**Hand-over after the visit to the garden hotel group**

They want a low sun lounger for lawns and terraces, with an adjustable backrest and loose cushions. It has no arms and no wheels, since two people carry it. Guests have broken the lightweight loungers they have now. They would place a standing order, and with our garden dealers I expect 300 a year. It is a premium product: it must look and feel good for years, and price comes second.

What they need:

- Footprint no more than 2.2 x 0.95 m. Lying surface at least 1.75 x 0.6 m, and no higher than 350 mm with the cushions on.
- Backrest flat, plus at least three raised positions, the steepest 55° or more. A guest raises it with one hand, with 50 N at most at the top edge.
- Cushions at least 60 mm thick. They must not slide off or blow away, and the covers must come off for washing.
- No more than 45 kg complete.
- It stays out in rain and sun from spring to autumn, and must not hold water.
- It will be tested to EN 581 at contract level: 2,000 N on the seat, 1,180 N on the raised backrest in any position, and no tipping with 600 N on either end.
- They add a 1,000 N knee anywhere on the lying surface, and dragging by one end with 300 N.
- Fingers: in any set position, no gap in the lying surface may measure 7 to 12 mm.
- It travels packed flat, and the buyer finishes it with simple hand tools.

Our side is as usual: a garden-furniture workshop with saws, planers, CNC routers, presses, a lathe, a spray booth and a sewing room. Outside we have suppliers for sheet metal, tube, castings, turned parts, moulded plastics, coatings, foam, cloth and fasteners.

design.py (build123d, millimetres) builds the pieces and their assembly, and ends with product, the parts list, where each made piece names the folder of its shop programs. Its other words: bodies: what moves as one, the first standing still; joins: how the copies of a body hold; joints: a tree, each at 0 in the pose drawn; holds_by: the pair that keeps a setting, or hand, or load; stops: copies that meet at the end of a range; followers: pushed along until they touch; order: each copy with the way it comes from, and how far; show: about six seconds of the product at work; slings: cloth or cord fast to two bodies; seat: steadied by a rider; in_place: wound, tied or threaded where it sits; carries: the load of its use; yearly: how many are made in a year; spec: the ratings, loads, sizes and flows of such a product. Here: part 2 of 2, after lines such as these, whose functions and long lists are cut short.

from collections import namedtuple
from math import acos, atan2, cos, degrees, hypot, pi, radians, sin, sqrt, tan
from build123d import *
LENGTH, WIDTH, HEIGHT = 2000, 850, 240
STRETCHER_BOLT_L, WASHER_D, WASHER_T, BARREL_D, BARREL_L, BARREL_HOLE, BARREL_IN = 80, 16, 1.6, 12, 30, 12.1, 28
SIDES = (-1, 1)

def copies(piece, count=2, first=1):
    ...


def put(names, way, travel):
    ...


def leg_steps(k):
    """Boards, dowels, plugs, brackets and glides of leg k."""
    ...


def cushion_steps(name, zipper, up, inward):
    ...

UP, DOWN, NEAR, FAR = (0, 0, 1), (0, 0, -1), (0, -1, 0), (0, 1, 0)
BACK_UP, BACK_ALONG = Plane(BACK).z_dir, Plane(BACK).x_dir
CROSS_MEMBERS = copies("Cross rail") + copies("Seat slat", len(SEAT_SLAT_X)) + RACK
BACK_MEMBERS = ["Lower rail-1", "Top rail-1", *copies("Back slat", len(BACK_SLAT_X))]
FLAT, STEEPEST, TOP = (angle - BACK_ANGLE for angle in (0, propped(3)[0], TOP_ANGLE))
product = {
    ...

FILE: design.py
    "order": [
        {"put": ["Near side rail-1"]}, put(CROSS_MEMBERS, FAR, 50), put(["Far side rail-1"], FAR, 50),
        put(["End rail-1"], (-1, 0, 0), 50), put(["End rail-2"], (1, 0, 0), 50), put(copies("Peg", 4), DOWN, 50),
        put(copies("Slat screw", 4), DOWN, 50), put(copies("Leg insert", 8), DOWN, 30), put(["Pivot socket-1"], FAR, 50), put(["Pivot socket-2"], NEAR, 50),
        {"group": "backrest", "steps": [
            {"put": ["Near stile-1"]}, put(BACK_MEMBERS, FAR, 30), put(["Far stile-1"], FAR, 30), put(copies("Bumper"), -BACK_UP, 10),
            put(["Pivot socket-3"], FAR, 50), put(["Pivot socket-4"], NEAR, 50),
            {"group": "strut", "steps": [{"put": ["Crossbar-1"]}, put(["Strut arm-1"], NEAR, 40), put(["Strut arm-2"], FAR, 40)]},
            put(["@strut"], -BACK_UP, 40), put(["Strut bolt-1"], FAR, 90), put(["Strut bolt-2"], NEAR, 90)]},
        put(["@backrest"], UP, 120), put(["Back bolt-1"], FAR, 110), put(["Back bolt-2"], NEAR, 110),
        # The lounger is packed flat, and its buyer bolts the legs on
        leg_steps(0), leg_steps(1),
        {"group": "leg frame", "steps": [
            {"put": ["@leg 1"]}, put(copies("Stretcher"), (1, 0, 0), 40), put(["@leg 2"], (1, 0, 0), 40), put(copies("Cross dowel", 4), DOWN, 40),
            *[put(copies(m, 2, 2 * k + 1), (s, 0, 0), STRETCHER_BOLT_L + 5) for k, s in enumerate(SIDES) for m in ("Stretcher washer", "Stretcher bolt")]]},
        put(["@leg frame"], DOWN, 30), put(copies("Leg bolt", 8), DOWN, 25),
        cushion_steps("Seat", "Zip-1", UP, (1, 0, 0)), cushion_steps("Back", "Zip-2", BACK_UP, BACK_ALONG),
        {"group": "cushion", "steps": [{"put": ["@Seat cushion"]}, put(["Fold strip-1"], (-1, 0, 0), 40), put(["@Back cushion"], BACK_ALONG, 40)]},
        put(["@cushion"], UP, 100),
        # Ties and belt, with their patches, are sewn to the covers beforehand; only their ends are passed round and closed here
        *[{"put": names, "in_place": "tied"} for names in (copies("Seat tie", 4), ["Back strap-1"], ["Strap tail-1"], copies("Hook tape", 5), copies("Loop tape", 5))],
    ],
    "show": [{"move": {"back": STEEPEST}, "seconds": 2}, {"move": {"back": FLAT}, "seconds": 2}, {"move": {"back": 0}, "seconds": 2}],
    "carries": [{"on": ["Seat panel-2"], "newtons": 2000}, {"on": ["Back panel-2"], "newtons": 1180, "way": list(-BACK_UP)},
                *[{"on": [rail], "newtons": 600} for rail in copies("End rail")]],
    "seat": "Seat panel-2",
    "spec": {"size": [LENGTH, WIDTH, None], "loads": [{"joint": "back", "newtons": 150}]},
}
